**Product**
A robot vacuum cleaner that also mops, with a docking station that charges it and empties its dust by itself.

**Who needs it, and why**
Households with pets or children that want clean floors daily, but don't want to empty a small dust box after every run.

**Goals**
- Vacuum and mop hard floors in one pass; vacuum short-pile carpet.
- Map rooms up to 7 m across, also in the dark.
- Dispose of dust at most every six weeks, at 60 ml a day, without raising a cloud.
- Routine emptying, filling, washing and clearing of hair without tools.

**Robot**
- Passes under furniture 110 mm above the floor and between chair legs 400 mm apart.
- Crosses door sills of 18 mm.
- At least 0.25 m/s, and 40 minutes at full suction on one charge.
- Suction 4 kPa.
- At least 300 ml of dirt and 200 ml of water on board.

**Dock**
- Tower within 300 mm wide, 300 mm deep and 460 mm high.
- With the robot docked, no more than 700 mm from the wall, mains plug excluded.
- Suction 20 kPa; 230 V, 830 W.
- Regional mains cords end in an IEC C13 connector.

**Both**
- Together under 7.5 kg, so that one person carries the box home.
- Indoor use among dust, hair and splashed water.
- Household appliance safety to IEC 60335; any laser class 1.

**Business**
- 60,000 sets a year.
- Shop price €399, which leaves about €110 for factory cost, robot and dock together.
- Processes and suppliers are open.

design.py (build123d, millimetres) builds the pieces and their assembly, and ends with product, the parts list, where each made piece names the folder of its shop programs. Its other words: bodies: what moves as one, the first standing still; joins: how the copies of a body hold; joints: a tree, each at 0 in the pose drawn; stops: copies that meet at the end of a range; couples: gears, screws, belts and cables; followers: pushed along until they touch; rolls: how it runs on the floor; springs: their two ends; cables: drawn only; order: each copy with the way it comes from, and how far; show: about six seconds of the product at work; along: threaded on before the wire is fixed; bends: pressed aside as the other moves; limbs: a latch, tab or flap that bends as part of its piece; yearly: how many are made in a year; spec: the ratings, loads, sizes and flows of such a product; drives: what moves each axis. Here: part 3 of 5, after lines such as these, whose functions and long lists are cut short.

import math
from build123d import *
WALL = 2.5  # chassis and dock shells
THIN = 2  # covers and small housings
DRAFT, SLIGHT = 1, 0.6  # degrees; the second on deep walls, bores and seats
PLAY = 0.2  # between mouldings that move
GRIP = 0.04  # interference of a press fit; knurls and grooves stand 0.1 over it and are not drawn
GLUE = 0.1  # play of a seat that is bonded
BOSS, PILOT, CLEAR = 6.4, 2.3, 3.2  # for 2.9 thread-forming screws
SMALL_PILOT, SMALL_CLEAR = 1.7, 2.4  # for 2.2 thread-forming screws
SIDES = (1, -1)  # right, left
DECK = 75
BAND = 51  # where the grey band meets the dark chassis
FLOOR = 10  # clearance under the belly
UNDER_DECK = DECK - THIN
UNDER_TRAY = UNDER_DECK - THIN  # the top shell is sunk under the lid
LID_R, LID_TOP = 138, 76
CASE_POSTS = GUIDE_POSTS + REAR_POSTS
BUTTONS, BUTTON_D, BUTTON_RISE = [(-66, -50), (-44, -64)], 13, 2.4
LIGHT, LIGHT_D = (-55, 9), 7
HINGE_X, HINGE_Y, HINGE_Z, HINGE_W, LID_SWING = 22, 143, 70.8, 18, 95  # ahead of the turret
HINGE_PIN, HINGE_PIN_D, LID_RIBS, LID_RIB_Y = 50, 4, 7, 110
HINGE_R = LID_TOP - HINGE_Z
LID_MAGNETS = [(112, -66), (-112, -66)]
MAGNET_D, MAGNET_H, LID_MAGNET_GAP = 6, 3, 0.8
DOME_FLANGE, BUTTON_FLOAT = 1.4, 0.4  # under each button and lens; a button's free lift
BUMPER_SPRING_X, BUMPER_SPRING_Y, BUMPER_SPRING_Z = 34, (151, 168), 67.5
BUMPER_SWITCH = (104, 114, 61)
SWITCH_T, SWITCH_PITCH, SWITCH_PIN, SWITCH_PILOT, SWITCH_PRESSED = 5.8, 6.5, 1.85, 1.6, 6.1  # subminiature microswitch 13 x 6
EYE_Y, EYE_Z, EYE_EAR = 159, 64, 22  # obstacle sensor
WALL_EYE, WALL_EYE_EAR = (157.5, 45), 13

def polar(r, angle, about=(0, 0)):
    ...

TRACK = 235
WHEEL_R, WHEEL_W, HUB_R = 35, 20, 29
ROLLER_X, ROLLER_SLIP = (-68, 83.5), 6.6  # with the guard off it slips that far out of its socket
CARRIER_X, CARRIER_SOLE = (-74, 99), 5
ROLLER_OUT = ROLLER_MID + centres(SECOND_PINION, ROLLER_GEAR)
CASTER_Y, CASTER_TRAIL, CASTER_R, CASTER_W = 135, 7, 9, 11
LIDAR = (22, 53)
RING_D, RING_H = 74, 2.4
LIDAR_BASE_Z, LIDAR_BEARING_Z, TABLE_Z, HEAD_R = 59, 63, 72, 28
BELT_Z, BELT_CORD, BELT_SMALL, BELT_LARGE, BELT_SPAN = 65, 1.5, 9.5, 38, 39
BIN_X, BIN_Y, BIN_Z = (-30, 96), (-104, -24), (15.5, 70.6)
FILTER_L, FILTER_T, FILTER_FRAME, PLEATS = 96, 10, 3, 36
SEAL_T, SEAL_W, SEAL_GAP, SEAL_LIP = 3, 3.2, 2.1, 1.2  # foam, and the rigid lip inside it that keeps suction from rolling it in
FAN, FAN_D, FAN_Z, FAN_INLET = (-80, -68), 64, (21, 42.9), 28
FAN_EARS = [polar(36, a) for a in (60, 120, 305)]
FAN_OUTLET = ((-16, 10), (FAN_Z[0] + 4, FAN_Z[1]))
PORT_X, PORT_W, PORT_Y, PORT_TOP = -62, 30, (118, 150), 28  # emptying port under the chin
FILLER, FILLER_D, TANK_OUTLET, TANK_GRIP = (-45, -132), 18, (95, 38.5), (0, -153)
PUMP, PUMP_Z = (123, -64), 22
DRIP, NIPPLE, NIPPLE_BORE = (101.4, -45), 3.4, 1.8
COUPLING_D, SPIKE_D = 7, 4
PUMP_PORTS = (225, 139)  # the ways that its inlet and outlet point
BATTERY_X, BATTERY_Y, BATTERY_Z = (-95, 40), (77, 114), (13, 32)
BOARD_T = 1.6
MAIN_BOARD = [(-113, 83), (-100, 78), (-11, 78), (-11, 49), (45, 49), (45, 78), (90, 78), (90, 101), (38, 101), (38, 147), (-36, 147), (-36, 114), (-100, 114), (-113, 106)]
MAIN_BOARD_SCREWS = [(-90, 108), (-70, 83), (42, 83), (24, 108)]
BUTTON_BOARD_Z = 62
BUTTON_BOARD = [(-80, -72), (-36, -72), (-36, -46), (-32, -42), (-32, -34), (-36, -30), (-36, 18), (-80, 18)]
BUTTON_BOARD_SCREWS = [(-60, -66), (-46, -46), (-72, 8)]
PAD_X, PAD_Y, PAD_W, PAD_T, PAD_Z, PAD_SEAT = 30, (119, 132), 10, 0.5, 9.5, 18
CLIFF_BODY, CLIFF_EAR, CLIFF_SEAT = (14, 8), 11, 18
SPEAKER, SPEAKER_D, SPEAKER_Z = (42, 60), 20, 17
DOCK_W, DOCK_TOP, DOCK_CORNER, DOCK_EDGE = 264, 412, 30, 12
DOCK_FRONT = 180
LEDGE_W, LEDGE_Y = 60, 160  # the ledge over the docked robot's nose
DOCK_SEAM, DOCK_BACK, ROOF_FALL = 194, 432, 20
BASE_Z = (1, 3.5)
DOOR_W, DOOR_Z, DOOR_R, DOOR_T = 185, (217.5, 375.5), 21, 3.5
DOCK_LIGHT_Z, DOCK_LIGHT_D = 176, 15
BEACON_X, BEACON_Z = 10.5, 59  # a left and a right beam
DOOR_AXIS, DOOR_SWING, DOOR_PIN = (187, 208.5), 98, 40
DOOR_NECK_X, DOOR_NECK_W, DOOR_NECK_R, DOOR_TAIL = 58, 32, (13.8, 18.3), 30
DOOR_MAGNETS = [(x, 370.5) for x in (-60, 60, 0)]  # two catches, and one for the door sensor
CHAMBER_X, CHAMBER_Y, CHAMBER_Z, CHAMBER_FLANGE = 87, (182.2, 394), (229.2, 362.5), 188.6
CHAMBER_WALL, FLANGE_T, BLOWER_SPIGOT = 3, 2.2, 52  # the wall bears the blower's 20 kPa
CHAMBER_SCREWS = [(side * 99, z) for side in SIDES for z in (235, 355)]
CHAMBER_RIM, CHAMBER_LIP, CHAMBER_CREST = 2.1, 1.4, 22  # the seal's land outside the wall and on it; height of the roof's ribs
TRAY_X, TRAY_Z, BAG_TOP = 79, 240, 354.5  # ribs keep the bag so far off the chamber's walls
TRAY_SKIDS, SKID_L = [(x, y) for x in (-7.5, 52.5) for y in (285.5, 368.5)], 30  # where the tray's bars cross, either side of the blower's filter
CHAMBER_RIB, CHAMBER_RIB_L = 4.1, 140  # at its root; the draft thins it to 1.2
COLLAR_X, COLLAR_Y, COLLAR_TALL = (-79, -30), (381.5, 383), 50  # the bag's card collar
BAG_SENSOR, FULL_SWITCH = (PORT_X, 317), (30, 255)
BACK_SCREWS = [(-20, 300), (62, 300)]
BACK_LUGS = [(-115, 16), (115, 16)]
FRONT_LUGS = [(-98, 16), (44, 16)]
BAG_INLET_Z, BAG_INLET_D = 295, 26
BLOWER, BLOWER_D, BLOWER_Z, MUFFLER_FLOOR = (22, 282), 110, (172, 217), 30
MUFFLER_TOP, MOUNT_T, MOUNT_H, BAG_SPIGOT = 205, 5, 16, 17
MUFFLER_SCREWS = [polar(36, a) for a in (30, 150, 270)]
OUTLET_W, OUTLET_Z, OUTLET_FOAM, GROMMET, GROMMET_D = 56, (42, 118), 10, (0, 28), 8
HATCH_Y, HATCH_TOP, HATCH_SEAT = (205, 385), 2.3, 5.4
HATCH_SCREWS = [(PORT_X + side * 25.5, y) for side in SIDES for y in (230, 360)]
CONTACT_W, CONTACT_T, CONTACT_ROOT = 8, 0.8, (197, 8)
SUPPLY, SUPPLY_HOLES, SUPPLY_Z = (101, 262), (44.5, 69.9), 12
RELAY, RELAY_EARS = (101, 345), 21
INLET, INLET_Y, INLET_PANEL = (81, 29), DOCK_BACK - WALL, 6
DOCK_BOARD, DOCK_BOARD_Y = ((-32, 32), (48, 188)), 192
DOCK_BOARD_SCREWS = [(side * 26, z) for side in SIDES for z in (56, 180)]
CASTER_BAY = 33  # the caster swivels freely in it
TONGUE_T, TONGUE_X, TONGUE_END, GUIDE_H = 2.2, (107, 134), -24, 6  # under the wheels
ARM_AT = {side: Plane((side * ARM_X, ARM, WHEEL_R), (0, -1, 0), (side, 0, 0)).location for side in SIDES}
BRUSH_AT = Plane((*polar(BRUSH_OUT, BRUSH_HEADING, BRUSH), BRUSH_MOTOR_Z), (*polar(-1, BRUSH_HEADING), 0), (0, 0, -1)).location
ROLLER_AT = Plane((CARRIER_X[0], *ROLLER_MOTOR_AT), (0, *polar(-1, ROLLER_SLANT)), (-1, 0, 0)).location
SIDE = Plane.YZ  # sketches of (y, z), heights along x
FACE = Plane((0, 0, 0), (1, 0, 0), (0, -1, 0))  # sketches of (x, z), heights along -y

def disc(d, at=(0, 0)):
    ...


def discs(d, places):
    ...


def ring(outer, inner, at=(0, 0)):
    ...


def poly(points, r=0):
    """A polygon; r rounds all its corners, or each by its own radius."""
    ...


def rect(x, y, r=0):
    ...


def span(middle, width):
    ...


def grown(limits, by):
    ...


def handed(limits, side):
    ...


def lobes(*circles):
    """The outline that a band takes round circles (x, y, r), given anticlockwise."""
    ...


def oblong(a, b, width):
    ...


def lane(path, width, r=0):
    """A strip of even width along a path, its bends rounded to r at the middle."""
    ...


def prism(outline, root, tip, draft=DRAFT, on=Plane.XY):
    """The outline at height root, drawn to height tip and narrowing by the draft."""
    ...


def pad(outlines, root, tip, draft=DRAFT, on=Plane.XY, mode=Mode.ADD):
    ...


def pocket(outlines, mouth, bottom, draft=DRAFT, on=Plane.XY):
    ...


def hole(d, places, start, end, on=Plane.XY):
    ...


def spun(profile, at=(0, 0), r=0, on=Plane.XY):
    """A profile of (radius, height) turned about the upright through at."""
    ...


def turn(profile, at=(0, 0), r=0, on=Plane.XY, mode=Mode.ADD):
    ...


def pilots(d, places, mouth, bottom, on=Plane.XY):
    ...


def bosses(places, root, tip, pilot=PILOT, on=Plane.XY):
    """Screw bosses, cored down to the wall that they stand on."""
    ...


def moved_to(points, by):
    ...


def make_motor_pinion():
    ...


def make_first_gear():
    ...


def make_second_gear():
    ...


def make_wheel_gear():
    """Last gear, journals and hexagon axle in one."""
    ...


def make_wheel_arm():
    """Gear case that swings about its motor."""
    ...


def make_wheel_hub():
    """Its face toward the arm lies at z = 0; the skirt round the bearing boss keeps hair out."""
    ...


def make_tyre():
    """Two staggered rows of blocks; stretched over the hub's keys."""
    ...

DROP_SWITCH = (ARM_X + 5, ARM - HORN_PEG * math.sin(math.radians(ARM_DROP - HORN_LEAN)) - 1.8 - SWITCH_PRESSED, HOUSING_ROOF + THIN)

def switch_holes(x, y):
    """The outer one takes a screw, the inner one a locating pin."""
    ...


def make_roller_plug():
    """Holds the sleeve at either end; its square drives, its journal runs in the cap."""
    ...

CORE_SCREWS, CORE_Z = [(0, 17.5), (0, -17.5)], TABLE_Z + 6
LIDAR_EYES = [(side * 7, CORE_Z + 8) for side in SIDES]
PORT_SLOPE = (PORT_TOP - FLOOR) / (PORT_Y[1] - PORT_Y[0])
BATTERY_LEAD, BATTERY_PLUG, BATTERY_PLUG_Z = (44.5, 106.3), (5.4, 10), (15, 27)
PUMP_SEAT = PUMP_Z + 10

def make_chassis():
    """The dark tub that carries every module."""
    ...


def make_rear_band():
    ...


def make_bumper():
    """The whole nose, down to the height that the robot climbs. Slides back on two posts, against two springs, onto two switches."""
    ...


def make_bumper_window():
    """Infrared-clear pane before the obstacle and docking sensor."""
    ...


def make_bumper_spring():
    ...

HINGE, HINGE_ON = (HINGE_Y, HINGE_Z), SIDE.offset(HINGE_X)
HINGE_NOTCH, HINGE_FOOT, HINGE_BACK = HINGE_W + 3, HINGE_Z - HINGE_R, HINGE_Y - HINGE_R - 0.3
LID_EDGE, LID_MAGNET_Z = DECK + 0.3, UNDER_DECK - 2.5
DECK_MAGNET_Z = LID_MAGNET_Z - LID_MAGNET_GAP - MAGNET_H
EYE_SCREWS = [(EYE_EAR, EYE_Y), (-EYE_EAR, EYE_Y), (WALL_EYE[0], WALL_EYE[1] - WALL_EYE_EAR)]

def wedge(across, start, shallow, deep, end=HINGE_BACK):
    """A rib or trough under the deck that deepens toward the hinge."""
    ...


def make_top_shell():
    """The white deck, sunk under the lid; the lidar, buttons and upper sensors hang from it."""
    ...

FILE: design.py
def make_lid():
    """The round panel; a fingernail lifts it by its undercut edge. Pushed past its stop, it tips the robot over at 9 N, half of what its ribs bear."""
    tab = span(HINGE_X, 2 * HINGE_NOTCH - 0.6)
    with BuildPart() as lid:
        turn([(0, UNDER_DECK), (LID_R - 1.4, UNDER_DECK), (LID_R, LID_EDGE), (LID_R - 0.3, LID_TOP), (0, LID_TOP)])
        pad(rect(tab, (LID_R - 10, HINGE_Y)), UNDER_DECK, LID_TOP, 0)
        pad([disc(2 * HINGE_R, HINGE), rect((HINGE_Y - HINGE_R, HINGE_Y), (HINGE_Z, UNDER_DECK))], -HINGE_W, HINGE_W, 0, HINGE_ON)
        add([wedge(span(HINGE_X + 5.4 * (k - LID_RIBS // 2), 1.7), LID_RIB_Y, 0.2, 5.2, HINGE_Y - 3.5) for k in range(LID_RIBS)])
        hole(HINGE_PIN_D - GRIP, [HINGE], -HINGE_NOTCH, HINGE_NOTCH, HINGE_ON)
        pad(discs(9, LID_MAGNETS), UNDER_DECK, LID_MAGNET_Z)
        hole(MAGNET_D + GLUE, LID_MAGNETS, LID_MAGNET_Z, LID_MAGNET_Z + MAGNET_H)
        pocket([disc(RING_D + 4, (LIDAR[0], LIDAR[1] - 1.4)), disc(LIGHT_D + 1.4, LIGHT), *discs(BUTTON_D + 1.6, BUTTONS)], UNDER_DECK, LID_TOP, 0)
    return lid.part


def dome(d, foot, top, rise, wall, flange):
    """A hollow cap with a flange at its foot and a domed top."""
    r = d / 2
    with BuildSketch(Plane.XZ) as profile:
        with BuildLine():
            Polyline((0, top + rise - wall), (r - wall - 0.3, top + rise / 3 - wall), (r - wall, foot - DOME_FLANGE), (r + flange, foot - DOME_FLANGE), (r + flange, foot), (r, foot), (r - 0.08, top))
            TangentArc((0, top + rise), (r - 0.08, top), tangent=(1, 0))
            Line((0, top + rise), (0, top + rise - wall))
        make_face()
    revolve(profile.sketch, Axis.Z)


TACT_TOP = BUTTON_BOARD_Z + BOARD_T + 5


def make_button():
    with BuildPart() as button:
        dome(BUTTON_D, UNDER_TRAY - BUTTON_FLOAT, LID_TOP, BUTTON_RISE, 1.5, 1.2)
        pad(disc(3.2), LID_TOP + BUTTON_RISE - 1.2, TACT_TOP)
    return button.part


def make_light_guide():
    with BuildPart() as guide:
        dome(LIGHT_D, UNDER_TRAY, LID_TOP, 1.6, 1.6, 1.2)
    return guide.part


def bare_board(outline, screws):
    with BuildPart() as board:
        pad(outline, 0, BOARD_T, 0)
        hole(CLEAR, screws, 0, BOARD_T)
    return board.part


def make_main_board():
    return bare_board(poly(MAIN_BOARD, 2), MAIN_BOARD_SCREWS)


def make_button_board():
    return bare_board(poly(BUTTON_BOARD, 2), BUTTON_BOARD_SCREWS)


# ======== Dock. Its shells are sketched on FACE, so a height h there is y = -h.

DOCK_INSIDE = DOCK_FRONT + WALL
DOCK_COLLAR = DOCK_SEAM + 4
BACK_SEAT = DOCK_BACK - 17.5
LUG_Y = DOCK_FRONT + 9
DOCK_DUCT_X = span(PORT_X, PORT_W + 2 * THIN)
DOCK_RISER = (CHAMBER_Y[1] + 2.4, DOCK_BACK - WALL - 0.2)
NOZZLE_GAP, NOZZLE_TOP = 4.5, 27  # the collar and its seal lie between the nozzle and the robot
PORT_BORE, PORT_FLANGE, PORT_LAND = (28, 27), 1.2, 38
DOOR_NECKS, NECK_TOP = [side * DOOR_NECK_X for side in SIDES], DOOR_AXIS[1] + DOOR_NECK_R[1] + 0.2
CONTACT_SCREWS = [(side * PAD_X, CONTACT_ROOT[0]) for side in SIDES]
SUPPLY_SCREWS = [(SUPPLY[0] + a * SUPPLY_HOLES[0] / 2, SUPPLY[1] + b * SUPPLY_HOLES[1] / 2) for a in SIDES for b in SIDES]
RELAY_SCREWS = [(RELAY[0], RELAY[1] + side * RELAY_EARS) for side in SIDES]
INLET_SCREWS = [(INLET[0] + side * 20, INLET[1]) for side in SIDES]
BEACONS = [(side * BEACON_X, BEACON_Z) for side in SIDES]
OUTLET_END = DOCK_BACK - WALL - 0.7 * OUTLET_FOAM


def dock_outline(inset=0, drop=0, narrow=0):
    half, top = DOCK_W / 2 - inset - narrow, DOCK_TOP - inset - drop
    return poly([(-half, -40), (half, -40), (half, top), (-half, top)], [0, 0, DOCK_CORNER - inset, DOCK_CORNER - inset])


def under_shells():
    """What lies below the shells' lower edge, which rises by the draft from the seam."""
    rise = math.tan(math.radians(SLIGHT))
    edge = [(DOCK_SEAM - 100, BASE_Z[1] + 100 * rise), (DOCK_SEAM, BASE_Z[1]), (DOCK_SEAM + 300, BASE_Z[1] + 300 * rise)]
    return prism(poly([*edge, (DOCK_SEAM + 300, -80), (DOCK_SEAM - 100, -80)]), -DOCK_W, DOCK_W, 0, SIDE)


def front_skin(inset=0):
    slab = prism(dock_outline(inset), -DOCK_SEAM, -DOCK_FRONT - inset, on=FACE)
    return slab.fillet(DOCK_EDGE - inset, [edge for edge in slab.faces().sort_by(Axis.Y)[0].edges() if edge.center().Z > 0])


def nose_ledge():
    """Keeps the docked robot's nose down on the contacts and the port's seal. The ribs under its shelf slope up to take in a nose that has risen."""
    low, root = DECK + 0.8, -DOCK_FRONT - 1
    ramp = poly([(LEDGE_Y, low + 4), (LEDGE_Y + 25, low - 6), (LEDGE_Y + 25, DECK + 10), (LEDGE_Y, DECK + 10)])
    shelf = prism(rect(span(0, LEDGE_W), (DECK + 5.5, DECK + 8)), root, 1 - LEDGE_Y, DRAFT, FACE) & prism(rect(span(0, LEDGE_W + 2), (LEDGE_Y, 200), 8), DECK, DECK + 10, 0)
    ribs = [prism(rect(span(x, THIN), (low, DECK + 6.5)), root, -LEDGE_Y - 1, DRAFT, FACE) & prism(ramp, -LEDGE_W, LEDGE_W, 0, SIDE) for x in (-21, -7, 7, 21)]
    return [shelf, *ribs]


def make_dock_front():
    with BuildPart() as front:
        add(front_skin())
        add(front_skin(WALL), mode=Mode.SUBTRACT)
        pad(dock_outline(1.35) - dock_outline(WALL), -DOCK_SEAM, -DOCK_SEAM - 2.5, 0, FACE)  # laps inside the back shell
        add(under_shells(), mode=Mode.SUBTRACT)
        bosses(CHAMBER_SCREWS, -DOCK_INSIDE + 0.7, -CHAMBER_FLANGE, on=FACE)
        bosses(FRONT_LUGS, -DOCK_INSIDE + 0.7, -LUG_Y, on=FACE)
        bosses(DOCK_BOARD_SCREWS, -DOCK_INSIDE, -DOCK_BOARD_Y, on=FACE)
        pad([rect(span(x + way * (DOOR_NECK_W / 2 + 2.1), 3.6), span(DOOR_AXIS[1], 9.4)) for x in DOOR_NECKS for way in SIDES], -DOCK_INSIDE, -CHAMBER_FLANGE, on=FACE)
        pocket([rect(span(x, DOOR_PIN + 4), span(DOOR_AXIS[1], 3.2)) for x in DOOR_NECKS], -CHAMBER_FLANGE, 1.55 - DOOR_AXIS[0], on=FACE)
        pad(rect(span(0, 1.8), span(BEACON_Z, 22)), -DOCK_INSIDE, 0.2 - DOCK_BOARD_Y, on=FACE)  # parts the two beams
        add(nose_ledge())
        pad(discs(10, DOOR_MAGNETS), -DOCK_INSIDE, -DOCK_INSIDE - 3.4, on=FACE)
        pocket(discs(9.2, DOOR_MAGNETS), -DOCK_FRONT, -DOCK_FRONT - 1.4, on=FACE)
        hole(MAGNET_D + GLUE, DOOR_MAGNETS, -DOCK_FRONT - 1.4, -DOCK_FRONT - 1.4 - MAGNET_H, FACE)
        hole(2.6, DOOR_MAGNETS, -DOCK_FRONT, -DOCK_SEAM, FACE)
        openings = [rect(span(0, DOOR_W - 6), (DOOR_Z[0] + 3.5, CHAMBER_Z[1] + CHAMBER_RIM + 0.4), DOOR_R - 4), *discs(DOCK_LIGHT_D + GLUE, [(0, DOCK_LIGHT_Z), *BEACONS])]
        notches = [rect(grown(DOCK_DUCT_X, 0.4), (0, NOZZLE_TOP + 0.2)), *[rect(span(x, CONTACT_W + 3), (0, 13)) for x, _ in CONTACT_SCREWS]]
        notches += [rect(span(x, DOOR_NECK_W + 1), (DOOR_Z[0] + 2.1, CHAMBER_Z[0])) for x in DOOR_NECKS]
        pocket(openings + notches, -DOCK_FRONT, -DOCK_INSIDE, 0, FACE)
    return front.part


def back_skin(inset=0):
    depth = DOCK_BACK - inset - DOCK_COLLAR
    with BuildPart() as skin:
        ends = [(dock_outline(inset), DOCK_COLLAR), (dock_outline(inset, depth * math.tan(math.radians(ROOF_FALL)), depth * math.tan(math.radians(DRAFT))), DOCK_BACK - inset)]
        loft([outline.moved(FACE.offset(-y).location) for outline, y in ends], ruled=True)
        fillet([edge for edge in skin.faces().sort_by(Axis.Y)[-1].edges() if edge.center().Z > 0], 8 - inset)
        pad(dock_outline(inset), -DOCK_COLLAR, -DOCK_SEAM, -DRAFT, FACE)
    return skin.part


def outlet_outline(by=0):
    """The end of the muffler's outlet, in the muffler's own x."""
    return rect(span(0, OUTLET_W + 2 * by), grown(OUTLET_Z, by), 6 + by)


def inlet_flange(by=0):
    return rect(span(0, 31 + 2 * by), span(0, 36 + 2 * by), 2).fuse(oblong((-20, 0), (20, 0), 10 + 2 * by)).face()


def make_dock_back():
    """Sides, falling roof and back wall, with the exhaust grille. It carries no lead, so it slides off freely."""
    cups, inside = BACK_SCREWS + BACK_LUGS, WALL - DOCK_BACK
    with BuildPart() as back:
        add(back_skin())
        add([back_skin(WALL), under_shells()], mode=Mode.SUBTRACT)
        pocket(dock_outline(1.2), -DOCK_SEAM, -DOCK_SEAM - 2.8, 0, FACE)
        pad(discs(12.6, cups), inside, -BACK_SEAT, on=FACE)
        pocket(discs(8.4, cups), -DOCK_BACK, -BACK_SEAT - WALL, on=FACE)
        hole(CLEAR, cups, -BACK_SEAT, -BACK_SEAT - WALL, FACE)
        pad((outlet_outline(1.3) - outlet_outline(-0.6)).moved(Location((BLOWER[0], 0, 0))), inside, inside + 14, on=FACE)  # takes the exhaust filter and the muffler's outlet
        grille = [oblong((BLOWER[0] - 22, z), (BLOWER[0] + 22, z), 4) for z in range(OUTLET_Z[0] + 6, OUTLET_Z[1] - 4, 7)]
        pocket(grille + [inlet_flange(0.4).moved(Location((*INLET, 0)))], -DOCK_BACK, inside, 0, FACE)
    return back.part


def hatch_outline(by=0):
    ears = [oblong(at, (PORT_X, at[1]), 8.4 + 2 * by) for at in HATCH_SCREWS]
    return rect(span(PORT_X, PORT_W + 11 + 2 * by), grown(HATCH_Y, 5.5 + by), 3).fuse(*ears).face()


def inlet_cut_out():
    return rect(span(INLET[0], 27.5), span(INLET[1], 32), 1.5)  # of an IEC C14 inlet

def make_dock_base():
    """Floor of the tower, with the mains inlet's panel. Two tongues reach under the robot: flared guides centre its tyres, which then drop into wells that hold it on the nozzle."""
    low, top = BASE_Z
    half, rear, bay, panel = DOCK_W / 2, DOCK_W / 2 - 4, CASTER_BAY / 2, INLET_Y - INLET_PANEL
    ramp = [(-half, 165), (-98, 108), (-bay, 108), (-bay, 157), (bay, 157), (bay, 112), (44, 112), (68, 152), (114, 154), (124, 181), (half, 181)]
    (x0, x1), tyre, well = TONGUE_X, TRACK / 2 + WHEEL_W / 2 + 0.25, math.sqrt(TONGUE_T * (2 * WHEEL_R - TONGUE_T)) + 0.1
    tongue = [(x0, TONGUE_END), (x1, TONGUE_END), (x1, 28), (113, 76), (113, 160), (87, 160), (87, 72), (x0, 28), (x0, well), (tyre, well), (tyre, -well), (x0, -well)]
    guide = [(x1 - 1.1, TONGUE_END + 1), (tyre + 1, -8), (tyre + 1, 24)]
    with BuildPart() as base:
        pad(poly([*ramp, (half, DOCK_SEAM), (rear, DOCK_BACK), (-rear, DOCK_BACK), (-half, DOCK_SEAM)], [12, 12, 8, 12, 12, 8, 12, 20, 6, 3, 0, 0, 8, 8, 0]), low, top)
        for side in SIDES:
            pad(poly([(side * x, y) for x, y in tongue], [3, 0, 20, 20, 0, 0, 20, 20, 2, 0, 0, 2]), 0, TONGUE_T, 0)
            pad(lane([(side * x, y) for x, y in guide], 1.9), TONGUE_T, GUIDE_H)
        pad([lane([(side * (half - 3.9), DOCK_COLLAR + 2), (side * (rear - 3.7), DOCK_BACK - 14)], 1.8) for side in SIDES], top, top + 6)
        pad([rect(span(x + way * (CONTACT_W / 2 + 1.3), 1.4), (PAD_Y[0] + 4, DOCK_FRONT - 0.5)) for x, _ in CONTACT_SCREWS for way in SIDES], top, top + 4)
        pad([rect(span(x, 1.8), span(y, 13)) for x in grown(DOCK_DUCT_X, 1.1) for y in grown(HATCH_Y, 13.5)], top, top + 14)  # cradle of the duct
        pocket(hatch_outline(0.3), low, top, 0)
        pad(discs(12.6, HATCH_SCREWS), top, HATCH_SEAT + THIN)
        pad(discs(BOSS, HATCH_SCREWS), HATCH_SEAT + THIN, HATCH_SEAT + 9, SLIGHT)
        pocket(discs(9, HATCH_SCREWS), top, HATCH_SEAT)
        pilots(PILOT, HATCH_SCREWS, HATCH_SEAT, HATCH_SEAT + 7.5)
        bosses(moved_to(MUFFLER_SCREWS, BLOWER), top + 3, MUFFLER_FLOOR)
        pad(discs(BOSS + 0.5, moved_to(MUFFLER_SCREWS, BLOWER)), top + 3, top, -SLIGHT)
        pocket(discs(4, moved_to(MUFFLER_SCREWS, BLOWER)), low, top + 1.5)
        pad(disc(9, BLOWER), low, 0)  # props the floor under the blower
        bosses(SUPPLY_SCREWS + RELAY_SCREWS, top, SUPPLY_Z)
        bosses(CONTACT_SCREWS, low + 0.9, CONTACT_ROOT[1])
        pad([rect(span(x, 14), (LUG_Y - 0.1, LUG_Y + FLANGE_T + 0.1)) for x, _ in FRONT_LUGS], top, FRONT_LUGS[0][1] + 5, SLIGHT)
        pocket([rect(span(x, CLEAR + 0.1), span(LUG_Y, 8)) for x, _ in FRONT_LUGS], FRONT_LUGS[0][1] + 5, FRONT_LUGS[0][1] - CLEAR / 2)
        pad([rect(span(x, 14), (BACK_SEAT - 8.5, BACK_SEAT - 6)) for x, _ in BACK_LUGS], top, BACK_LUGS[0][1] + 6, SLIGHT)
        pad(discs(BOSS, BACK_LUGS), 7 - BACK_SEAT, -BACK_SEAT, on=FACE)
        pilots(PILOT, BACK_LUGS, -BACK_SEAT, 8.5 - BACK_SEAT, FACE)
        pad(lane([(INLET[0] + x, panel - 1.4 - y) for x, y in ((-25, 14), (-25, 0), (25, 0), (25, 14))], 2.8), top, INLET[1] + 20, SLIGHT)
        pad(discs(BOSS, INLET_SCREWS), 1 - panel, -INLET_Y, on=FACE)
        pilots(PILOT, INLET_SCREWS, -INLET_Y, 2 - panel, FACE)
        pocket(inlet_cut_out(), -panel, 3 - panel, 0, FACE)
    return base.part


def make_duct_hatch():
    """Clear, under the dock: it shows a blockage, and comes off with four screws. It lies flush with the duct's floor."""
    low, floor, plug = BASE_Z[0], BASE_Z[1] + 2.1, (span(PORT_X, PORT_W - 1.4), grown(HATCH_Y, -0.4))
    with BuildPart() as hatch:
        pad(hatch_outline(), low, HATCH_TOP)
        pad(rect(*plug, 1), HATCH_TOP, floor)
        pocket(rect(*[grown(v, -1.8) for v in plug], 1), low, floor - 1.8)
        pad(discs(8.4, HATCH_SCREWS), HATCH_TOP, HATCH_SEAT)
        pocket(discs(5.9, HATCH_SCREWS), low, HATCH_SEAT - 1.8)
        hole(CLEAR, HATCH_SCREWS, low, HATCH_SEAT)
    return hatch.part


def make_hatch_seal():
    with BuildPart() as seal:
        pad(rect(span(PORT_X, PORT_W + 6), grown(HATCH_Y, 4), 2) - rect(span(PORT_X, PORT_W - 1.2), grown(HATCH_Y, -0.3), 1), 0, 2, 0)
    return seal.part


def door_neck():
    """A swan neck, in (y, z), that hides the hinge behind the front. Its tail, drawn with the door open, stops under the bag chamber."""
    (r0, r1), end = DOOR_NECK_R, 90 - DOOR_SWING
    fan = poly([DOOR_AXIS, *[polar(40, a, DOOR_AXIS) for a in (end, 40, 90, 135)]]) & rect((DOCK_FRONT - 1, 240), (150, 260))
    stop = CHAMBER_Z[0] + (DOOR_AXIS[0] + DOOR_TAIL - CHAMBER_FLANGE) * math.tan(math.radians(SLIGHT)) - DOOR_AXIS[1]
    tail = poly([(0, r0), (DOOR_TAIL, stop - 2.6), (DOOR_TAIL, stop), (0, r1)]).moved(Location((*DOOR_AXIS, 0), -DOOR_SWING))
    return (ring(2 * r1, 2 * r0, DOOR_AXIS) & fan).fuse(tail, oblong(DOOR_AXIS, polar(r0 + 1, end, DOOR_AXIS), 3.6), disc(7, DOOR_AXIS))


def door_relief(side):
    """Draft on the door's back, for the slide that forms a neck."""
    start, end = DOOR_NECK_X - DOOR_NECK_W / 2 + 1, DOOR_W - 1
    flank = [(start, DOCK_FRONT), (end, DOCK_FRONT - (end - start) * math.tan(math.radians(SLIGHT))), (end, DOCK_FRONT + 1), (start, DOCK_FRONT + 1)]
    return prism(poly([(side * x, y) for x, y in flank]), DOOR_Z[0] - 5, NECK_TOP, 0)


def make_dock_door():
    """The grey panel: it drops open for the bag, and then bears a hand's 40 N at its edge."""
    with BuildPart() as door:
        pad(rect(span(0, DOOR_W), DOOR_Z, DOOR_R), -DOCK_FRONT, DOOR_T - DOCK_FRONT, on=FACE)
        fillet([edge for edge in door.faces().sort_by(Axis.Y)[0].edges()], 0.6)
        add([door_relief(side) for side in SIDES], mode=Mode.SUBTRACT)
        for side, x in zip(SIDES, DOOR_NECKS):
            add(prism(door_neck(), *handed(span(DOOR_NECK_X, DOOR_NECK_W + 0.2), side), SLIGHT, SIDE) & prism(rect(span(x, DOOR_NECK_W), (160, 240)), 1 - DOCK_FRONT, -DOCK_FRONT - 30, SLIGHT, FACE))
        hole(3.15, [DOOR_AXIS], -DOOR_W, DOOR_W, SIDE)
        pad(discs(8.4, DOOR_MAGNETS), -DOCK_FRONT, -DOCK_FRONT - 1.2, on=FACE)
        hole(MAGNET_D + GLUE, DOOR_MAGNETS, -DOCK_FRONT - 1.2, MAGNET_H - DOCK_FRONT - 1.2, FACE)
    return door.part


def chamber_outline(inset=0):
    return rect(span(0, 2 * (CHAMBER_X - inset)), grown(CHAMBER_Z, -inset), 15 - inset)


def make_door_seal():
    with BuildPart() as seal:
        pad(chamber_outline(-CHAMBER_RIM) - chamber_outline(CHAMBER_LIP - 0.1), 0, 3, 0)
    return seal.part


def under_roof(inset=0):
    fall = math.tan(math.radians(ROOF_FALL))
    roof = [(y, DOCK_TOP - 5 - 1.06 * inset - (y - DOCK_COLLAR) * fall) for y in (DOCK_FRONT, DOCK_BACK)]
    return prism(poly([*roof, (DOCK_BACK, 0), (DOCK_FRONT, 0)]), -DOCK_W, DOCK_W, 0, SIDE)


def chamber_body(inset=0, start=CHAMBER_FLANGE):
    """The top follows the falling roof."""
    return prism(chamber_outline(inset), -start, inset - CHAMBER_Y[1], SLIGHT, FACE) & under_roof(inset)


def chamber_grille():
    return [oblong((BLOWER[0] + x, BLOWER[1] - half), (BLOWER[0] + x, BLOWER[1] + half), 5.5) for x, half in ((-16, 12), (-8, 18), (0, 20), (8, 18), (16, 12))]


def make_bag_chamber():
    """Suction pulls the door onto the lip inside the seal, so its 435 N pass straight into the walls and not through the flange."""
    inlet, back, crest = (PORT_X, BAG_INLET_Z), CHAMBER_Y[1], CHAMBER_Z[1] + CHAMBER_CREST
    inside = CHAMBER_WALL - back
    roof_break = DOCK_COLLAR + (DOCK_TOP - CHAMBER_Z[1]) / math.tan(math.radians(ROOF_FALL))
    ribs = [(rect(span(x, CHAMBER_RIB), (BAG_TOP, CHAMBER_Z[1] + 3)), roof_break + 10) for x in (-45, 0, 45)]
    ribs += [(rect(handed((TRAY_X + PLAY, CHAMBER_X + 3), side), span(z, CHAMBER_RIB)), 0.5 - inside) for side in SIDES for z in range(TRAY_Z + 1, 350, 34)]
    with BuildPart() as chamber:
        add(chamber_body())
        pad(chamber_outline(-CHAMBER_RIM), -CHAMBER_FLANGE, -CHAMBER_Y[0], on=FACE)
        pad(chamber_outline(CHAMBER_LIP), -CHAMBER_Y[0], -DOCK_FRONT - 0.1, on=FACE)
        pad(rect(span(0, 2 * CHAMBER_SCREWS[0][0] + 12), (DOOR_AXIS[1] - 5.5, crest), 16), -CHAMBER_FLANGE, -CHAMBER_FLANGE - FLANGE_T, on=FACE)
        add([prism(rect(span(x, CHAMBER_RIB), (CHAMBER_Z[1] - 6, crest)), -CHAMBER_FLANGE - 1, -roof_break, SLIGHT, FACE) & under_roof() for x in (-54, -18, 18, 54)])
        add(chamber_body(CHAMBER_WALL, DOCK_FRONT), mode=Mode.SUBTRACT)
        add([prism(rib, -root, CHAMBER_RIB_L - root, SLIGHT, FACE) & chamber_body(1) for rib, root in ribs])
        openings = [rect(span(x, DOOR_NECK_W + 1), (190, CHAMBER_Z[0] - 0.1)) for x in DOOR_NECKS] + discs(CLEAR, CHAMBER_SCREWS) + [disc(5, DOOR_MAGNETS[2])]
        pocket(openings, -CHAMBER_FLANGE, -CHAMBER_FLANGE - FLANGE_T, 0, FACE)
        pad([rect(span(x + way * (DOOR_PIN / 2 + 1.3), 2), span(DOOR_AXIS[1], 5)) for x in DOOR_NECKS for way in SIDES], -CHAMBER_FLANGE, 1.5 - DOOR_AXIS[0], on=FACE)  # keep the door's pins in
        pad(disc(BAG_INLET_D + 4, inlet), inside, inside + BAG_SPIGOT, on=FACE)  # the bag's collar slips onto it
        pad(disc(BAG_INLET_D + 2 * SEAL_LIP, inlet), -back, 0.3 - DOCK_RISER[0], on=FACE)  # backs the inlet's seal
        pocket(disc(BAG_INLET_D, inlet), -DOCK_RISER[0], inside + BAG_SPIGOT, on=FACE)
        pad(discs(7.4, [BAG_SENSOR, FULL_SWITCH]), inside, -COLLAR_Y[1] - 3, on=FACE)
        hole(4 + GLUE, [BAG_SENSOR, FULL_SWITCH], -back, -COLLAR_Y[1] - 4, FACE)
        hole(3, [BAG_SENSOR, FULL_SWITCH], -back, -COLLAR_Y[1] - 3, FACE)
        bosses(BACK_SCREWS, -back, -BACK_SEAT, on=FACE)
        pad(ring(BLOWER_SPIGOT, BLOWER_SPIGOT - 4, BLOWER), CHAMBER_Z[0] + 2, BLOWER_Z[1] + 3.5)  # enters the blower's collar
        pocket(chamber_grille(), CHAMBER_Z[0], CHAMBER_Z[0] + 5, 0)
    return chamber.part


TRAY_Y = (DOCK_FRONT + 4, CHAMBER_Y[1] - CHAMBER_WALL - 0.1)


def tray_skid(x, y):
    """Keeps the tray off the blower's inlet when suction lifts the chamber's floor and the bag bears down; its ramps ride over the chamber's lip."""
    ramps = poly([(y - SKID_L / 2, TRAY_Z), (y, CHAMBER_Z[0]), (y + SKID_L / 2, TRAY_Z)])
    return prism(rect(span(x, THIN), span(y, SKID_L)), TRAY_Z, CHAMBER_Z[0]) & prism(ramps, -TRAY_X, TRAY_X, 0, SIDE)


def make_bag_tray():
    """A drawer with a barred floor, pulled by its finger slot. The bag's collar drops in between its posts, which push it onto the spigot and pull it off."""
    floor, (y0, y1), edge = TRAY_Z + THIN, TRAY_Y, COLLAR_X[1]
    front = TRAY_X + (y1 - y0) * math.tan(math.radians(SLIGHT))  # it follows the draft of the chamber's ribs
    before, behind = (COLLAR_Y[0] - 2.8, COLLAR_Y[0]), (COLLAR_Y[1], COLLAR_Y[1] + 2.8)
    rim = [(-TRAY_X + 0.9, y1 - 16), (-TRAY_X + 0.9, y0 + 16), (TRAY_X - 0.9, y0 + 16), (TRAY_X - 0.9, y1 - 16)]
    with BuildPart() as tray:
        pad(poly([(-front, y0), (front, y0), (TRAY_X, y1), (-TRAY_X, y1)], 4), TRAY_Z, floor)
        add([prism(rect(span(side * 70, 2), grown(TRAY_Y, -4)), TRAY_Z, CHAMBER_Z[0]) & chamber_body(CHAMBER_WALL, DOCK_FRONT) for side in SIDES])  # runners
        add([tray_skid(*at) & chamber_body(CHAMBER_WALL, DOCK_FRONT) for at in TRAY_SKIDS])
        pad(lane(rim, 1.7), floor, floor + 6)
        pad([rect((COLLAR_X[0] + 1, PORT_X - 8), before), rect(span(PORT_X, 8), behind)], floor, BAG_INLET_Z - 17.5, SLIGHT)
        pad([rect((edge - 5, edge + 2.8), before), rect((edge, edge + 2.8), (before[0], y1 - 0.4))], floor, BAG_INLET_Z + 20, SLIGHT)
        pad([rect(span(edge - 12.5, 7), behind), rect(span(edge - 12.5, 2.8), (behind[0], y1 - 0.4))], floor, BAG_INLET_Z + 20, SLIGHT)
        pad([rect(span(x, 2), (before[0], behind[1] - 1)) for x in (PORT_X, edge - 12.5)], floor, BAG_INLET_Z - COLLAR_TALL / 2, SLIGHT)  # the collar stands on these
        slots = [oblong((x, y), (x, y + 66), 10) for x in range(-60, 61, 15) for y in (y0 + 27, y0 + 110)]
        pocket([*slots, oblong((-25, y0 + 9), (25, y0 + 9), 10)], floor, TRAY_Z, 0)
    return tray.part


FOAM_Z = CHAMBER_Z[0] + CHAMBER_WALL + (BLOWER[1] - CHAMBER_Y[0]) * math.tan(math.radians(SLIGHT))


def make_blower_filter():
    with BuildPart() as foam:
        pad(rect(span(0, 54), span(0, 90), 8), 0, 4, 0)
    return foam.part


def nozzle_y(z):
    return PORT_Y[0] + (z + NOZZLE_GAP - FLOOR) / PORT_SLOPE


def dock_duct_outline(inset=0):
    """In (y, z): from the sloping nozzle along the floor and up the back."""
    low, top, neck, high = BASE_Z[1] + inset, NOZZLE_TOP - inset, BASE_Z[1] + 32 - inset, BAG_INLET_Z + 17 - inset
    y0, y1 = grown(DOCK_RISER, -inset)
    points = [(nozzle_y(low + 1.5) + 2 * inset, low), (y1, low), (y1, high), (y0, high), (y0, neck), (DOCK_SEAM + 8, neck), (DOCK_INSIDE + 4, top), (nozzle_y(top) + 2 * inset, top), (nozzle_y(low + 1.5) + 2 * inset, low + 1.5)]
    return poly(points, [0, 36 - inset, 24 - inset, 0, 8 + inset, 0, 0, 0, 0])


def make_dock_duct():
    x0, x1 = DOCK_DUCT_X[0], DOCK_DUCT_X[1] - THIN
    mouths = [poly([(PORT_Y[0] + 6.5, 20), (PORT_Y[0] + 6.5, BASE_Z[1] + 2.5), (PORT_Y[1] - 1.5, 16), (PORT_Y[1] - 1.5, 32)]), rect(HATCH_Y, (0, 9)), rect((DOCK_RISER[0] - 2, DOCK_RISER[0] + 5), span(BAG_INLET_Z, BAG_INLET_D))]
    with BuildPart() as duct:
        pad(dock_duct_outline(), x0, x1, SLIGHT, SIDE)
        pocket([dock_duct_outline(2.1), *mouths], x1, x0 + THIN, SLIGHT, SIDE)
    return duct.part


def make_dock_duct_cover():
    x = DOCK_DUCT_X[1] - THIN
    with BuildPart() as cover:
        pad(dock_duct_outline(0.3), x, x + THIN, on=SIDE)
        pad(dock_duct_outline(2.25), x, x - 0.6, on=SIDE)  # locates it for welding
    return cover.part


def port_outline(by=0):
    return rect(*[span(0, v + 2 * by) for v in PORT_BORE], 1 + by)


def make_port_collar():
    """Carries the port's seal, and backs it with a lip."""
    with BuildPart() as collar:
        pad(rect(span(0, PORT_LAND), span(0, PORT_LAND), 3), 0, PORT_FLANGE)
        pad(port_outline(SEAL_LIP - 0.1), PORT_FLANGE, PORT_FLANGE + 2.2)
        pocket(port_outline(), PORT_FLANGE + 2.2, 0)
    return collar.part


def make_port_seal():
    """Squeezed by a third, it stays tight if the robot stands 2 mm short."""
    with BuildPart() as seal:
        pad(rect(span(0, PORT_LAND + 0.6), span(0, PORT_LAND), 3) - port_outline(SEAL_LIP), 0, 4, 0)
    return seal.part


def make_inlet_seal():
    with BuildPart() as seal:
        pad(rect(span(0, PORT_W + 7), span(0, PORT_W + 7), 2) - disc(BAG_INLET_D + 2 * SEAL_LIP + 0.1), 0, 4, 0)
    return seal.part


def muffler_room():
    r, step = BLOWER_D / 2 + 3, BLOWER_Z[0] - MOUNT_T
    return spun([(0, MUFFLER_FLOOR + 2.4), (44.1, MUFFLER_FLOOR + 2.4), (46.6, step), (r, step), (r + 0.6, MUFFLER_TOP), (0, MUFFLER_TOP)])


def make_muffler():
    """Carries the blower and leads its exhaust through a filter to the grille, past the electrics."""
    r, step, end = BLOWER_D / 2 + 3, BLOWER_Z[0] - MOUNT_T, BLOWER[1] - OUTLET_END
    with BuildPart() as muffler:
        turn([(0, MUFFLER_FLOOR), (46.5, MUFFLER_FLOOR), (49, step - 2.4), (r + 2.3, step - 2.4), (r + 3, MUFFLER_TOP), (0, MUFFLER_TOP)])
        pad(outlet_outline(), -36, end, SLIGHT, FACE)
        add(muffler_room(), mode=Mode.SUBTRACT)
        pocket(outlet_outline(-2.5), end, -30, SLIGHT, FACE)
        pocket([disc(GROMMET_D, GROMMET), *discs(CLEAR, MUFFLER_SCREWS)], MUFFLER_FLOOR, MUFFLER_FLOOR + 2.4, 0)
    return muffler.part


def make_exhaust_filter():
    with BuildPart() as foam:
        pad(outlet_outline(-0.7), 0, OUTLET_FOAM, 0)
    return foam.part


def make_blower_mount():
    r = BLOWER_D / 2
    with BuildPart() as mount:
        turn([(45, -MOUNT_T), (r + 3, -MOUNT_T), (r + 3.4, MOUNT_H), (r + 0.4, MOUNT_H), (r - 0.35, MOUNT_H - 2), (r - 0.45, 0), (45, 0)])
    return mount.part


COLLAR_H = FOAM_Z - CHAMBER_WALL - 0.5 - BLOWER_Z[1]


def make_blower_collar():
    """Joins the blower's inlet to the chamber's spigot; it stays tight when suction bends the chamber's floor."""
    bore = 0.96 * BLOWER_SPIGOT / 2
    with BuildPart() as collar:
        turn([(20, 0), (29.5, 0), (30, COLLAR_H), (bore + 1.4, COLLAR_H), (bore, COLLAR_H - 2.5), (bore, 3), (20, 3)])
    return collar.part


CONTACT_PATH = [(CONTACT_ROOT[0] + 5, CONTACT_ROOT[1] + CONTACT_T / 2), (CONTACT_ROOT[0] - 8, CONTACT_ROOT[1] + CONTACT_T / 2), (139, 5.6), (126, 9.35), (117, 4.6)]
CONTACT_BEND = 2.5 * CONTACT_T


def make_dock_contact():
    """A leaf spring whose hump wipes the robot's pad."""
    with BuildPart() as leaf:
        pad(lane(CONTACT_PATH, CONTACT_T, CONTACT_BEND + CONTACT_T / 2), -CONTACT_W / 2, CONTACT_W / 2, 0, SIDE)
        hole(CLEAR, [(0, CONTACT_ROOT[0])], CONTACT_ROOT[1] - 1, CONTACT_ROOT[1] + 2)
    return leaf.part


def make_dock_lens():
    with BuildPart() as lens:
        dome(DOCK_LIGHT_D, 0, WALL + 0.2, 1.6, 1.6, 1.5)
    return lens.part


def make_dock_board():
    return bare_board(rect(*DOCK_BOARD, 2), DOCK_BOARD_SCREWS)


# ======== Bought parts, by their outsides


def pan_screw(d, length, head, height):
    with BuildPart() as screw:
        turn([(0, -length), (d / 2 - 0.3, -length), (d / 2, 0.4 - length), (d / 2, 0), (head / 2, 0), (head / 2, height), (0, height)], r=[0, 0, 0, 0, 0, height / 2, 0])
        pocket([rect(span(0, d), span(0, d / 4)), rect(span(0, d / 4), span(0, d))], height, height / 3, 0)
    return screw.part


def dowel(d, length):
    with BuildPart() as pin:
        pad(disc(d), 0, length, 0)
        chamfer(pin.edges().filter_by(GeomType.CIRCLE), 0.2)
    return pin.part


def annulus(outer, inner, height):
    with BuildPart() as part:
        pad(ring(outer, inner), 0, height, 0)
    return part.part


def rubber_foot():
    with BuildPart() as foot:
        turn([(0, 0), (6, 0), (5, -1), (0, -1)])
    return foot.part


def motor_can(motor, encoder=False):
    """Its face lies at z = 0; an encoder's board and socket sit on the tail."""
    tail = -motor["length"]
    with BuildPart() as can:
        pad(disc(motor["d"]), 0, tail, 0)
        chamfer(can.edges().filter_by(GeomType.CIRCLE), 0.5)
        pad(disc(motor["boss"]), 0, motor["rise"], 0)
        if encoder:
            pad(disc(motor["d"] - 1), tail, tail - 1.6, 0)
            pad(disc(12), tail, tail - 5.5, 0)
            pad(rect((-11, -7), span(0, 10)), tail, tail - 6, 0)
        else:
            pad([rect(span(side * motor["d"] / 3, 0.5), span(0, 2.8)) for side in SIDES], tail, tail - motor["tabs"], 0)
        hole(motor["shaft"] + 0.06, [(0, 0)], 2, tail + 2)
        hole(motor["thread"], [(0, side * motor["screws"]) for side in SIDES], 0, -4)
    return can.part


def motor_shaft(motor):
    with BuildPart() as shaft:
        pad(disc(motor["shaft"]), 2.1 - motor["length"], motor["reach"], 0)
    return shaft.part


def impeller(d, low, high, shaft_end):
    with BuildPart() as wheel:
        pad(disc(d), low, low + 1.2, 0)
        pad([oblong(polar(d / 5, a), polar(d / 2 - 1, a + 35), 1.2) for a in range(0, 360, 40)], low, high, 0)
        pad(disc(d / 9), low + 5, shaft_end, 0)
    return wheel.part


def suction_fan():
    """Scroll with its inlet on top and its outlet toward -x; the motor and its driver hang below."""
    (low, high), r = FAN_Z, FAN_D / 2
    with BuildPart() as fan:
        pad(disc(FAN_D), low, high, 0)
        pad(rect((-r - 2, 0), FAN_OUTLET[0], 1), *FAN_OUTLET[1], 0)
        pad([oblong((0, 0), at, 7.4) for at in FAN_EARS], low, low + THIN, 0)
        pad(disc(40), low, low - 7, 0)
        hole(FAN_D - 4, [(0, 0)], low + 5, high - THIN)
        pocket(rect((-r - 3, 0), grown(FAN_OUTLET[0], -THIN)), *grown(FAN_OUTLET[1], -THIN), 0)
        hole(FAN_INLET, [(0, 0)], low + 6, high)
        hole(6.1, [(0, 0)], low - 5, low + 6)
        hole(CLEAR, FAN_EARS, low, low + THIN)
    return fan.part


def dock_blower():
    """Through-flow: in at the top, out through the windows of the motor's frame."""
    low, high = BLOWER_Z
    with BuildPart() as blower:
        turn([(0, low - 78), (16, low - 78), (16, low - 68), (39, low - 64), (39, low), (BLOWER_D / 2, low), (BLOWER_D / 2, high), (0, high)], r=[0, 2, 0, 6, 0, 0, 8, 0])
        hole(BLOWER_D - 6, [(0, 0)], low + 24, high - 3)
        hole(38, [(0, 0)], low + 24, high)
        hole(11.1, [(0, 0)], low - 70, low + 24)
        hole(12, [polar(30, a) for a in range(0, 360, 60)], low - 70, low + 24)
        pad([rect(span(x, 4.8), span(21, 0.8)) for x in (-7, 0, 7)], low - 64, low - 76, 0)
    return blower.part


def water_pump():
    with BuildPart() as pump:
        pad(disc(20), PUMP_Z, PUMP_Z + 22, 0)
        pad(disc(15.5), PUMP_Z + 22, PUMP_Z + 40, 0)
        pad(oblong((-15, 0), (15, 0), 7), PUMP_SEAT, PUMP_SEAT + THIN, 0)
        for port in (SIDE.rotated((0, 0, way)) for way in PUMP_PORTS):
            pad(disc(NIPPLE, (0, TANK_OUTLET[1])), 8, 15, 0, port)
            hole(NIPPLE_BORE, [(0, TANK_OUTLET[1])], 0, 15, port)
        hole(CLEAR, [(-15, 0), (15, 0)], PUMP_SEAT, PUMP_SEAT + THIN)
    return pump.part


SWITCH_HINGE, SWITCH_LEAN, SWITCH_SWING = (-5.4, 5.3, SWITCH_T / 2), 12.5, 10.5


def switch_case():
    with BuildPart() as case:
        pad(rect(span(0, 12.8), (-1.5, 5), 0.4), 0, SWITCH_T, 0)
        pad([rect(span(x, 0.5), (-5, -1)) for x in (-5.08, 0, 5.08)], 2.3, 3.5, 0)
        hole(2.1, switch_holes(0, 0), 0, SWITCH_T)
        hole(1.3, [SWITCH_HINGE[:2]], 1.2, 4.6)
    return case.part


def switch_lever():
    root = SWITCH_HINGE[:2]
    with BuildPart() as lever:
        pad([disc(1.2, root), lane([root, polar(10.8, SWITCH_LEAN, root)], 0.3)], 1.3, 4.5, 0)
    return lever.part


def tact_case():
    with BuildPart() as case:
        pad(rect(span(0, 6), span(0, 6), 0.3), 0, 3.5, 0)
        hole(3.6, [(0, 0)], 1.75, 3.5)
    return case.part


def tact_plunger():
    with BuildPart() as plunger:
        pad(disc(3.5), 2, 5, 0)
    return plunger.part


def cliff_sensor():
    with BuildPart() as sensor:
        pad(rect(*[span(0, v) for v in CLIFF_BODY], 0.5), FLOOR + 0.5, CLIFF_SEAT + THIN, 0)
        pad(oblong((0, 0), (CLIFF_EAR, 0), 6.4), CLIFF_SEAT, CLIFF_SEAT + THIN, 0)
        hole(4, [(-3.3, 0), (3.3, 0)], FLOOR, FLOOR + 2)
        hole(CLEAR, [(CLIFF_EAR, 0)], CLIFF_SEAT, CLIFF_SEAT + THIN)
    return sensor.part


def obstacle_sensor():
    ears = [(side * EYE_EAR, 0) for side in SIDES]
    with BuildPart() as sensor:
        pad(rect(span(0, 36), span(0, 10), 1), EYE_Z - 8, EYE_Z + 4, 0)
        pad(oblong(*ears, 6.4), EYE_Z - THIN, EYE_Z, 0)
        hole(6, [(x, EYE_Z - 2) for x in (-12, 0, 12)], -5, -3.5, FACE)
        hole(CLEAR, ears, EYE_Z - THIN, EYE_Z)
    return sensor.part


def wall_sensor():
    with BuildPart() as sensor:
        pad(rect(span(0, 8), span(0, 14), 1), EYE_Z - THIN, EYE_Z + 6, 0)
        pad(oblong((0, 0), (0, -WALL_EYE_EAR), 6.4), EYE_Z - THIN, EYE_Z, 0)
        hole(4, [(side * 3.3, EYE_Z + 2) for side in SIDES], 4, 2.5, SIDE)
        hole(CLEAR, [(0, -WALL_EYE_EAR)], EYE_Z - THIN, EYE_Z)
    return sensor.part


def range_finder():
    """Laser and camera side by side; the coil that feeds them hangs under the axis."""
    with BuildPart() as core:
        pad(oblong(*CORE_SCREWS, 6), CORE_Z, CORE_Z + 1.6, 0)
        pad(rect((-13, 9), span(0, 26), 2), CORE_Z, CORE_Z + 14, 0)
        pad(disc(15), CORE_Z, TABLE_Z - 1, 0)
        pad(discs(8, LIDAR_EYES), 9, 19, 0, SIDE)
        hole(5.5, LIDAR_EYES, 19, 17.5, SIDE)
        hole(SMALL_CLEAR, CORE_SCREWS, CORE_Z, CORE_Z + 1.6)
    return core.part


def lidar_belt():
    path = lobes((0, 0, BELT_LARGE / 2), (BELT_SPAN, 0, BELT_SMALL / 2)).outer_wire()
    with BuildPart() as belt:
        with BuildSketch(Plane(path @ 0, z_dir=path % 0)):
            Circle(BELT_CORD / 2)
        sweep(path=path)
    return belt.part


def battery():
    """Four 18650 cells, two by two, in a sleeve, with a socket at one end."""
    (x, y), (wide, long), floor = BATTERY_LEAD, BATTERY_PLUG, BATTERY_PLUG_Z[0]
    with BuildPart() as pack:
        pad(rect(BATTERY_Y, BATTERY_Z, 9), *BATTERY_X, 0, SIDE)
        pad(rect((BATTERY_X[1] - 1, x + wide / 2 + 1.2), span(y, long + 2.4), 1), floor - 1.2, floor + 7, 0)
        pocket(rect(span(x, wide - GRIP), span(y, long - GRIP)), floor + 7, floor, 0)
    return pack.part


def block(wide, long, high):
    with BuildPart() as part:
        pad(rect(span(0, wide), span(0, long)), 0, high, 0)
    return part.part


def speaker():
    with BuildPart() as unit:
        turn([(0, 1.5), (3, 1.5), (8.5, 0), (SPEAKER_D / 2, 0), (SPEAKER_D / 2, 3), (5, 3), (5, 5), (0, 5)])
    return unit.part


def bin_filter():
    """A pleated pack in a frame with a gasket, 41 cm2 of face and 270 of paper; it leans back on its rails."""
    heights, (x0, x1) = (BIN_Z[0] + THIN, BIN_Z[1] - 0.1), span(0, FILTER_L - 2 * FILTER_FRAME)
    folds = [(x0 + (x1 - x0) * k / (2 * PLEATS), (-1) ** k * (FILTER_T / 2 - 1.3)) for k in range(2 * PLEATS + 1)]
    with BuildPart() as pack:
        pad(rect(span(0, FILTER_L), span(0, FILTER_T)), *heights, 0)
        pocket(rect((x0, x1), span(0, FILTER_T)), *grown(heights, -FILTER_FRAME), 0)
        pad(poly(moved_to(folds, (0, 1.1)) + moved_to(folds, (0, -1.1))[::-1]), *grown(heights, -FILTER_FRAME), 0)
    return pack.part.rotate(Axis((0, -FILTER_T / 2, heights[0]), (1, 0, 0)), SLIGHT)


def tank_valve():
    """The panel's face lies at z = 0. Drawn open; without the spike its poppet shuts."""
    r = COUPLING_D / 2
    with BuildPart() as valve:
        turn([(SPIKE_D / 2, -1.5), (r + 1.5, -1.5), (r + 1.5, 0), (r, 0), (r, 8), (NIPPLE / 2, 8), (NIPPLE / 2, 13), (NIPPLE_BORE / 2, 13), (NIPPLE_BORE / 2, 6.5), (SPIKE_D / 2, 6.5)])
    return valve.part


def tank_spike():
    r = SPIKE_D / 2 - 0.02
    with BuildPart() as spike:
        turn([(NIPPLE_BORE / 2, -9), (NIPPLE / 2, -9), (NIPPLE / 2, -3), (r + 0.52, -3), (r + 0.52, 0), (4, 0), (4, 1.5), (r, 1.5), (r, 9), (r - 0.6, 10), (NIPPLE_BORE / 2, 10)])
    return spike.part


def tank_vent():
    with BuildPart() as vent:
        turn([(0.1, -4), (0.6, -4), (2, -1), (2, 2), (1.2, 2), (1.2, -1)])
    return vent.part


BAG_Y = (CHAMBER_Y[0] + 4, COLLAR_Y[0] - 3)


def dust_bag():
    """Drawn full; the rubber sleeve in its card collar grips the chamber's spigot, and draws shut when it comes off."""
    inlet, low, high = (PORT_X, BAG_INLET_Z), TRAY_Z + THIN, BAG_TOP
    with BuildPart() as bag:
        for inset, mode in ((0, Mode.ADD), (0.6, Mode.SUBTRACT)):
            (y0, y1), (z0, z1), half = grown(BAG_Y, -inset), grown((low, high), -inset), TRAY_X - inset
            side = poly([(y0, z0 + 22), (y0 + 21, z0), (y1, z0), (y1, z1 - 19), (y1 - 53, z1), (y0, z1)], [8, 8, 8, 4, 0, 8])
            across = poly([(-half + 4, z0 - 0.2), (half - 4, z0 - 0.2), (half, z0 + 16), (half, z1 + 0.2), (-half, z1 + 0.2), (-half, z0 + 16)], [4, 4, 0, 9, 9, 0])
            add(prism(side, -CHAMBER_X, CHAMBER_X, 0, SIDE) & prism(across, -y0 + 1, -y1 - 1, 0, FACE), mode=mode)
        pad(disc(BAG_INLET_D + 6, inlet), 0.3 - BAG_Y[1], -COLLAR_Y[0], 0, FACE)
        pad(rect(COLLAR_X, span(BAG_INLET_Z, COLLAR_TALL), 3), *handed(COLLAR_Y, -1), 0, FACE)
        hole(BAG_INLET_D + 3.2, [inlet], 2 - BAG_Y[1], -COLLAR_Y[1], FACE)
    return bag.part


def vacuum_switch():
    with BuildPart() as switch:
        turn([(1, 6), (2, 6), (2, 0), (10, 0), (10, -9), (0, -9), (0, -2), (1, -2)])
        pad([rect(span(x, 0.5), span(0, 2.8)) for x in (-4, 4)], -9, -13, 0)
    return switch.part


def grommet():
    r = GROMMET_D / 2
    with BuildPart() as part:
        turn([(2.25, -1.5), (r + 1.5, -1.5), (r + 1.5, 0), (r, 0), (r, 2.4), (r + 1.5, 2.4), (r + 1.5, 3.9), (2.25, 3.9)])
    return part.part


def power_supply():
    with BuildPart() as supply:
        pad(rect(span(0, 50.8), span(0, 76.2)), 0, BOARD_T, 0)
        pad([rect(span(0, 24), span(0, 22)), disc(16, (8, 22)), *discs(8, [(x, -20) for x in (-10, 0, 10)])], BOARD_T, 25, 0)
        pad([rect(span(0, 16), span(side * 34, 6)) for side in SIDES], BOARD_T, 12, 0)
        hole(CLEAR, moved_to(SUPPLY_SCREWS, handed(SUPPLY, -1)), 0, BOARD_T)
    return supply.part


def relay():
    ears = [(0, side * RELAY_EARS) for side in SIDES]
    with BuildPart() as unit:
        pad(rect(span(0, 28), span(0, 32), 1), 0, 26, 0)
        pad(oblong(*ears, 9), 0, THIN, 0)
        pad([rect(span(x, 6.3), span(y, 0.8)) for x in (-7, 7) for y in (-9, 9)], 26, 34, 0)
        hole(CLEAR, ears, 0, THIN)
    return unit.part


def mains_inlet():
    """IEC 60320 C14 with a fuse drawer; the panel's face lies at z = 0."""
    ears, pins = [(-20, 0), (20, 0)], [(-7, 3), (0, 7), (7, 3)]
    with BuildPart() as inlet:
        pad(inlet_flange(), 0, 3, 0)
        pad(rect(span(0, 27.2), span(0, 31.7), 1.6), 0, -24, 0)
        pocket(poly([(-12, -3), (12, -3), (12, 8), (7, 13), (-7, 13), (-12, 8)], 1), 3, -14, 0)
        pocket(rect(span(0, 24), (-14, -6)) - rect(span(0, 23), (-13.5, -6.5)), 3, 2, 0)
        pad([rect(span(x, 2), span(y, 4)) for x, y in pins], -14, 0, 0)
        pad([rect(span(x, 0.8), span(y, 4.8)) for x, y in pins], -24, -32, 0)
        hole(CLEAR, ears, 0, 3)
    return inlet.part


# ======== Where the copies stand

HERE = Location()
LIDAR_AT, BLOWER_AT, CASTER_AT = (Location((*at, 0)) for at in (LIDAR, BLOWER, (0, CASTER_Y)))
ARMS = list(ARM_AT.values())
TRAINS = [*ARMS, BRUSH_AT]  # the three-stage gear cases
ROLLER_END = ROLLER_AT * Pos(ROLLER_OUT, 0, CARRIER_X[0] - ROLLER_X[1])
LIDAR_MOTOR_AT = LIDAR_AT * Pos(BELT_SPAN, 0, LIDAR_BASE_Z)
INLET_AT = Location((INLET[0], INLET_Y, INLET[1]), (-90, 0, 180))
NOZZLE_MIDDLE = (BASE_Z[1] + 1.5 + NOZZLE_TOP) / 2
NOZZLE_AT = Location((PORT_X, nozzle_y(NOZZLE_MIDDLE), NOZZLE_MIDDLE), (math.degrees(math.atan(PORT_SLOPE)), 0, 0))
SWITCHES = [Location((side * x, y, z + (side < 0) * SWITCH_T), (0, 90 - 90 * side, 0)) for x, y, z in (DROP_SWITCH, BUMPER_SWITCH) for side in SIDES]
DROP_SCREWS, BUMPER_SCREWS = ([switch_holes(side * x, y)[0] for side in SIDES] for x, y, _ in (DROP_SWITCH, BUMPER_SWITCH))
UP, DOWN = 1, -1


def standing(points, height, on=HERE):
    return [on * Pos(*at, height) for at in points]


def driven(points, height, way, on=HERE):
    """Screws whose heads bear at that height, their shanks pointing up or down."""
    return [place * Rot(180 if way == UP else 0, 0, 0) for place in standing(points, height, on)]


def face_screws(motor, on):
    return driven([(0, side * motor["screws"]) for side in SIDES], THIN, DOWN, on)


if __name__ == "__main__":
    face, side_on = FACE.location, SIDE.location
    screw, short_screw, small_screw = pan_screw(2.9, 9.5, 5.5, 2.4), pan_screw(2.9, 8, 5.5, 2.4), pan_screw(2.2, 6.5, 4.2, 1.8)
    magnet = dowel(MAGNET_D, MAGNET_H)
    pinion, first_gear, second_gear = make_motor_pinion(), make_first_gear(), make_second_gear()

    arm, wheel_gear, hub, tyre, plug, lens = make_wheel_arm(), make_wheel_gear(), make_wheel_hub(), make_tyre(), make_roller_plug(), make_dock_lens()
    assembly = Compound(children=[
        HERE * make_chassis(),  # Chassis-1
        HERE * make_rear_band(),  # Rear band-1
        HERE * make_top_shell(),  # Top shell-1
        *[at * screw for at in driven(CASE_POSTS, BAND - THIN, UP)],  # Case screw
        HERE * make_lid(),  # Lid-1
        side_on * Pos(*HINGE, HINGE_X - HINGE_PIN / 2) * dowel(HINGE_PIN_D, HINGE_PIN),  # Lid pin-1
        *[at * magnet for at in standing(LID_MAGNETS, LID_MAGNET_Z)],  # Lid magnet
        *[at * magnet for at in standing(LID_MAGNETS, DECK_MAGNET_Z)],  # Deck magnet
        HERE * make_bumper(),  # Bumper-1
        HERE * make_bumper_window(),  # Bumper window-1
        *[Location((side * BUMPER_SPRING_X, BUMPER_SPRING_Y[0], BUMPER_SPRING_Z), (-90, 0, 0)) * make_bumper_spring() for side in SIDES],  # Bumper spring
        *[at * switch_case() for at in SWITCHES],  # Switch
        *[at * switch_lever() for at in SWITCHES],  # Switch lever
        *[at * pan_screw(2, 10, 3.8, 1.7) for at in driven(DROP_SCREWS, DROP_SWITCH[2] + SWITCH_T, DOWN) + driven(BUMPER_SCREWS, BUMPER_SWITCH[2], UP)],  # Switch screw
        *[at * make_button() for at in standing(BUTTONS, 0)],  # Button
        Pos(*LIGHT) * make_light_guide(),  # Light guide-1
        Pos(0, 0, BUTTON_BOARD_Z) * make_button_board(),  # Button board-1
        *[at * tact_case() for at in standing(BUTTONS, BUTTON_BOARD_Z + BOARD_T)],  # Key switch
        *[at * tact_plunger() for at in standing(BUTTONS, BUTTON_BOARD_Z + BOARD_T)],  # Key plunger
        *[at * short_screw for at in driven(BUTTON_BOARD_SCREWS, BUTTON_BOARD_Z, UP)],  # Button board screw
        Pos(0, EYE_Y) * obstacle_sensor(),  # Obstacle sensor-1
        Pos(*WALL_EYE) * wall_sensor(),  # Wall sensor-1
        *[at * screw for at in driven(EYE_SCREWS, EYE_Z - THIN, UP)],  # Sensor screw
        *[at * arm for at in ARMS],  # Wheel arm
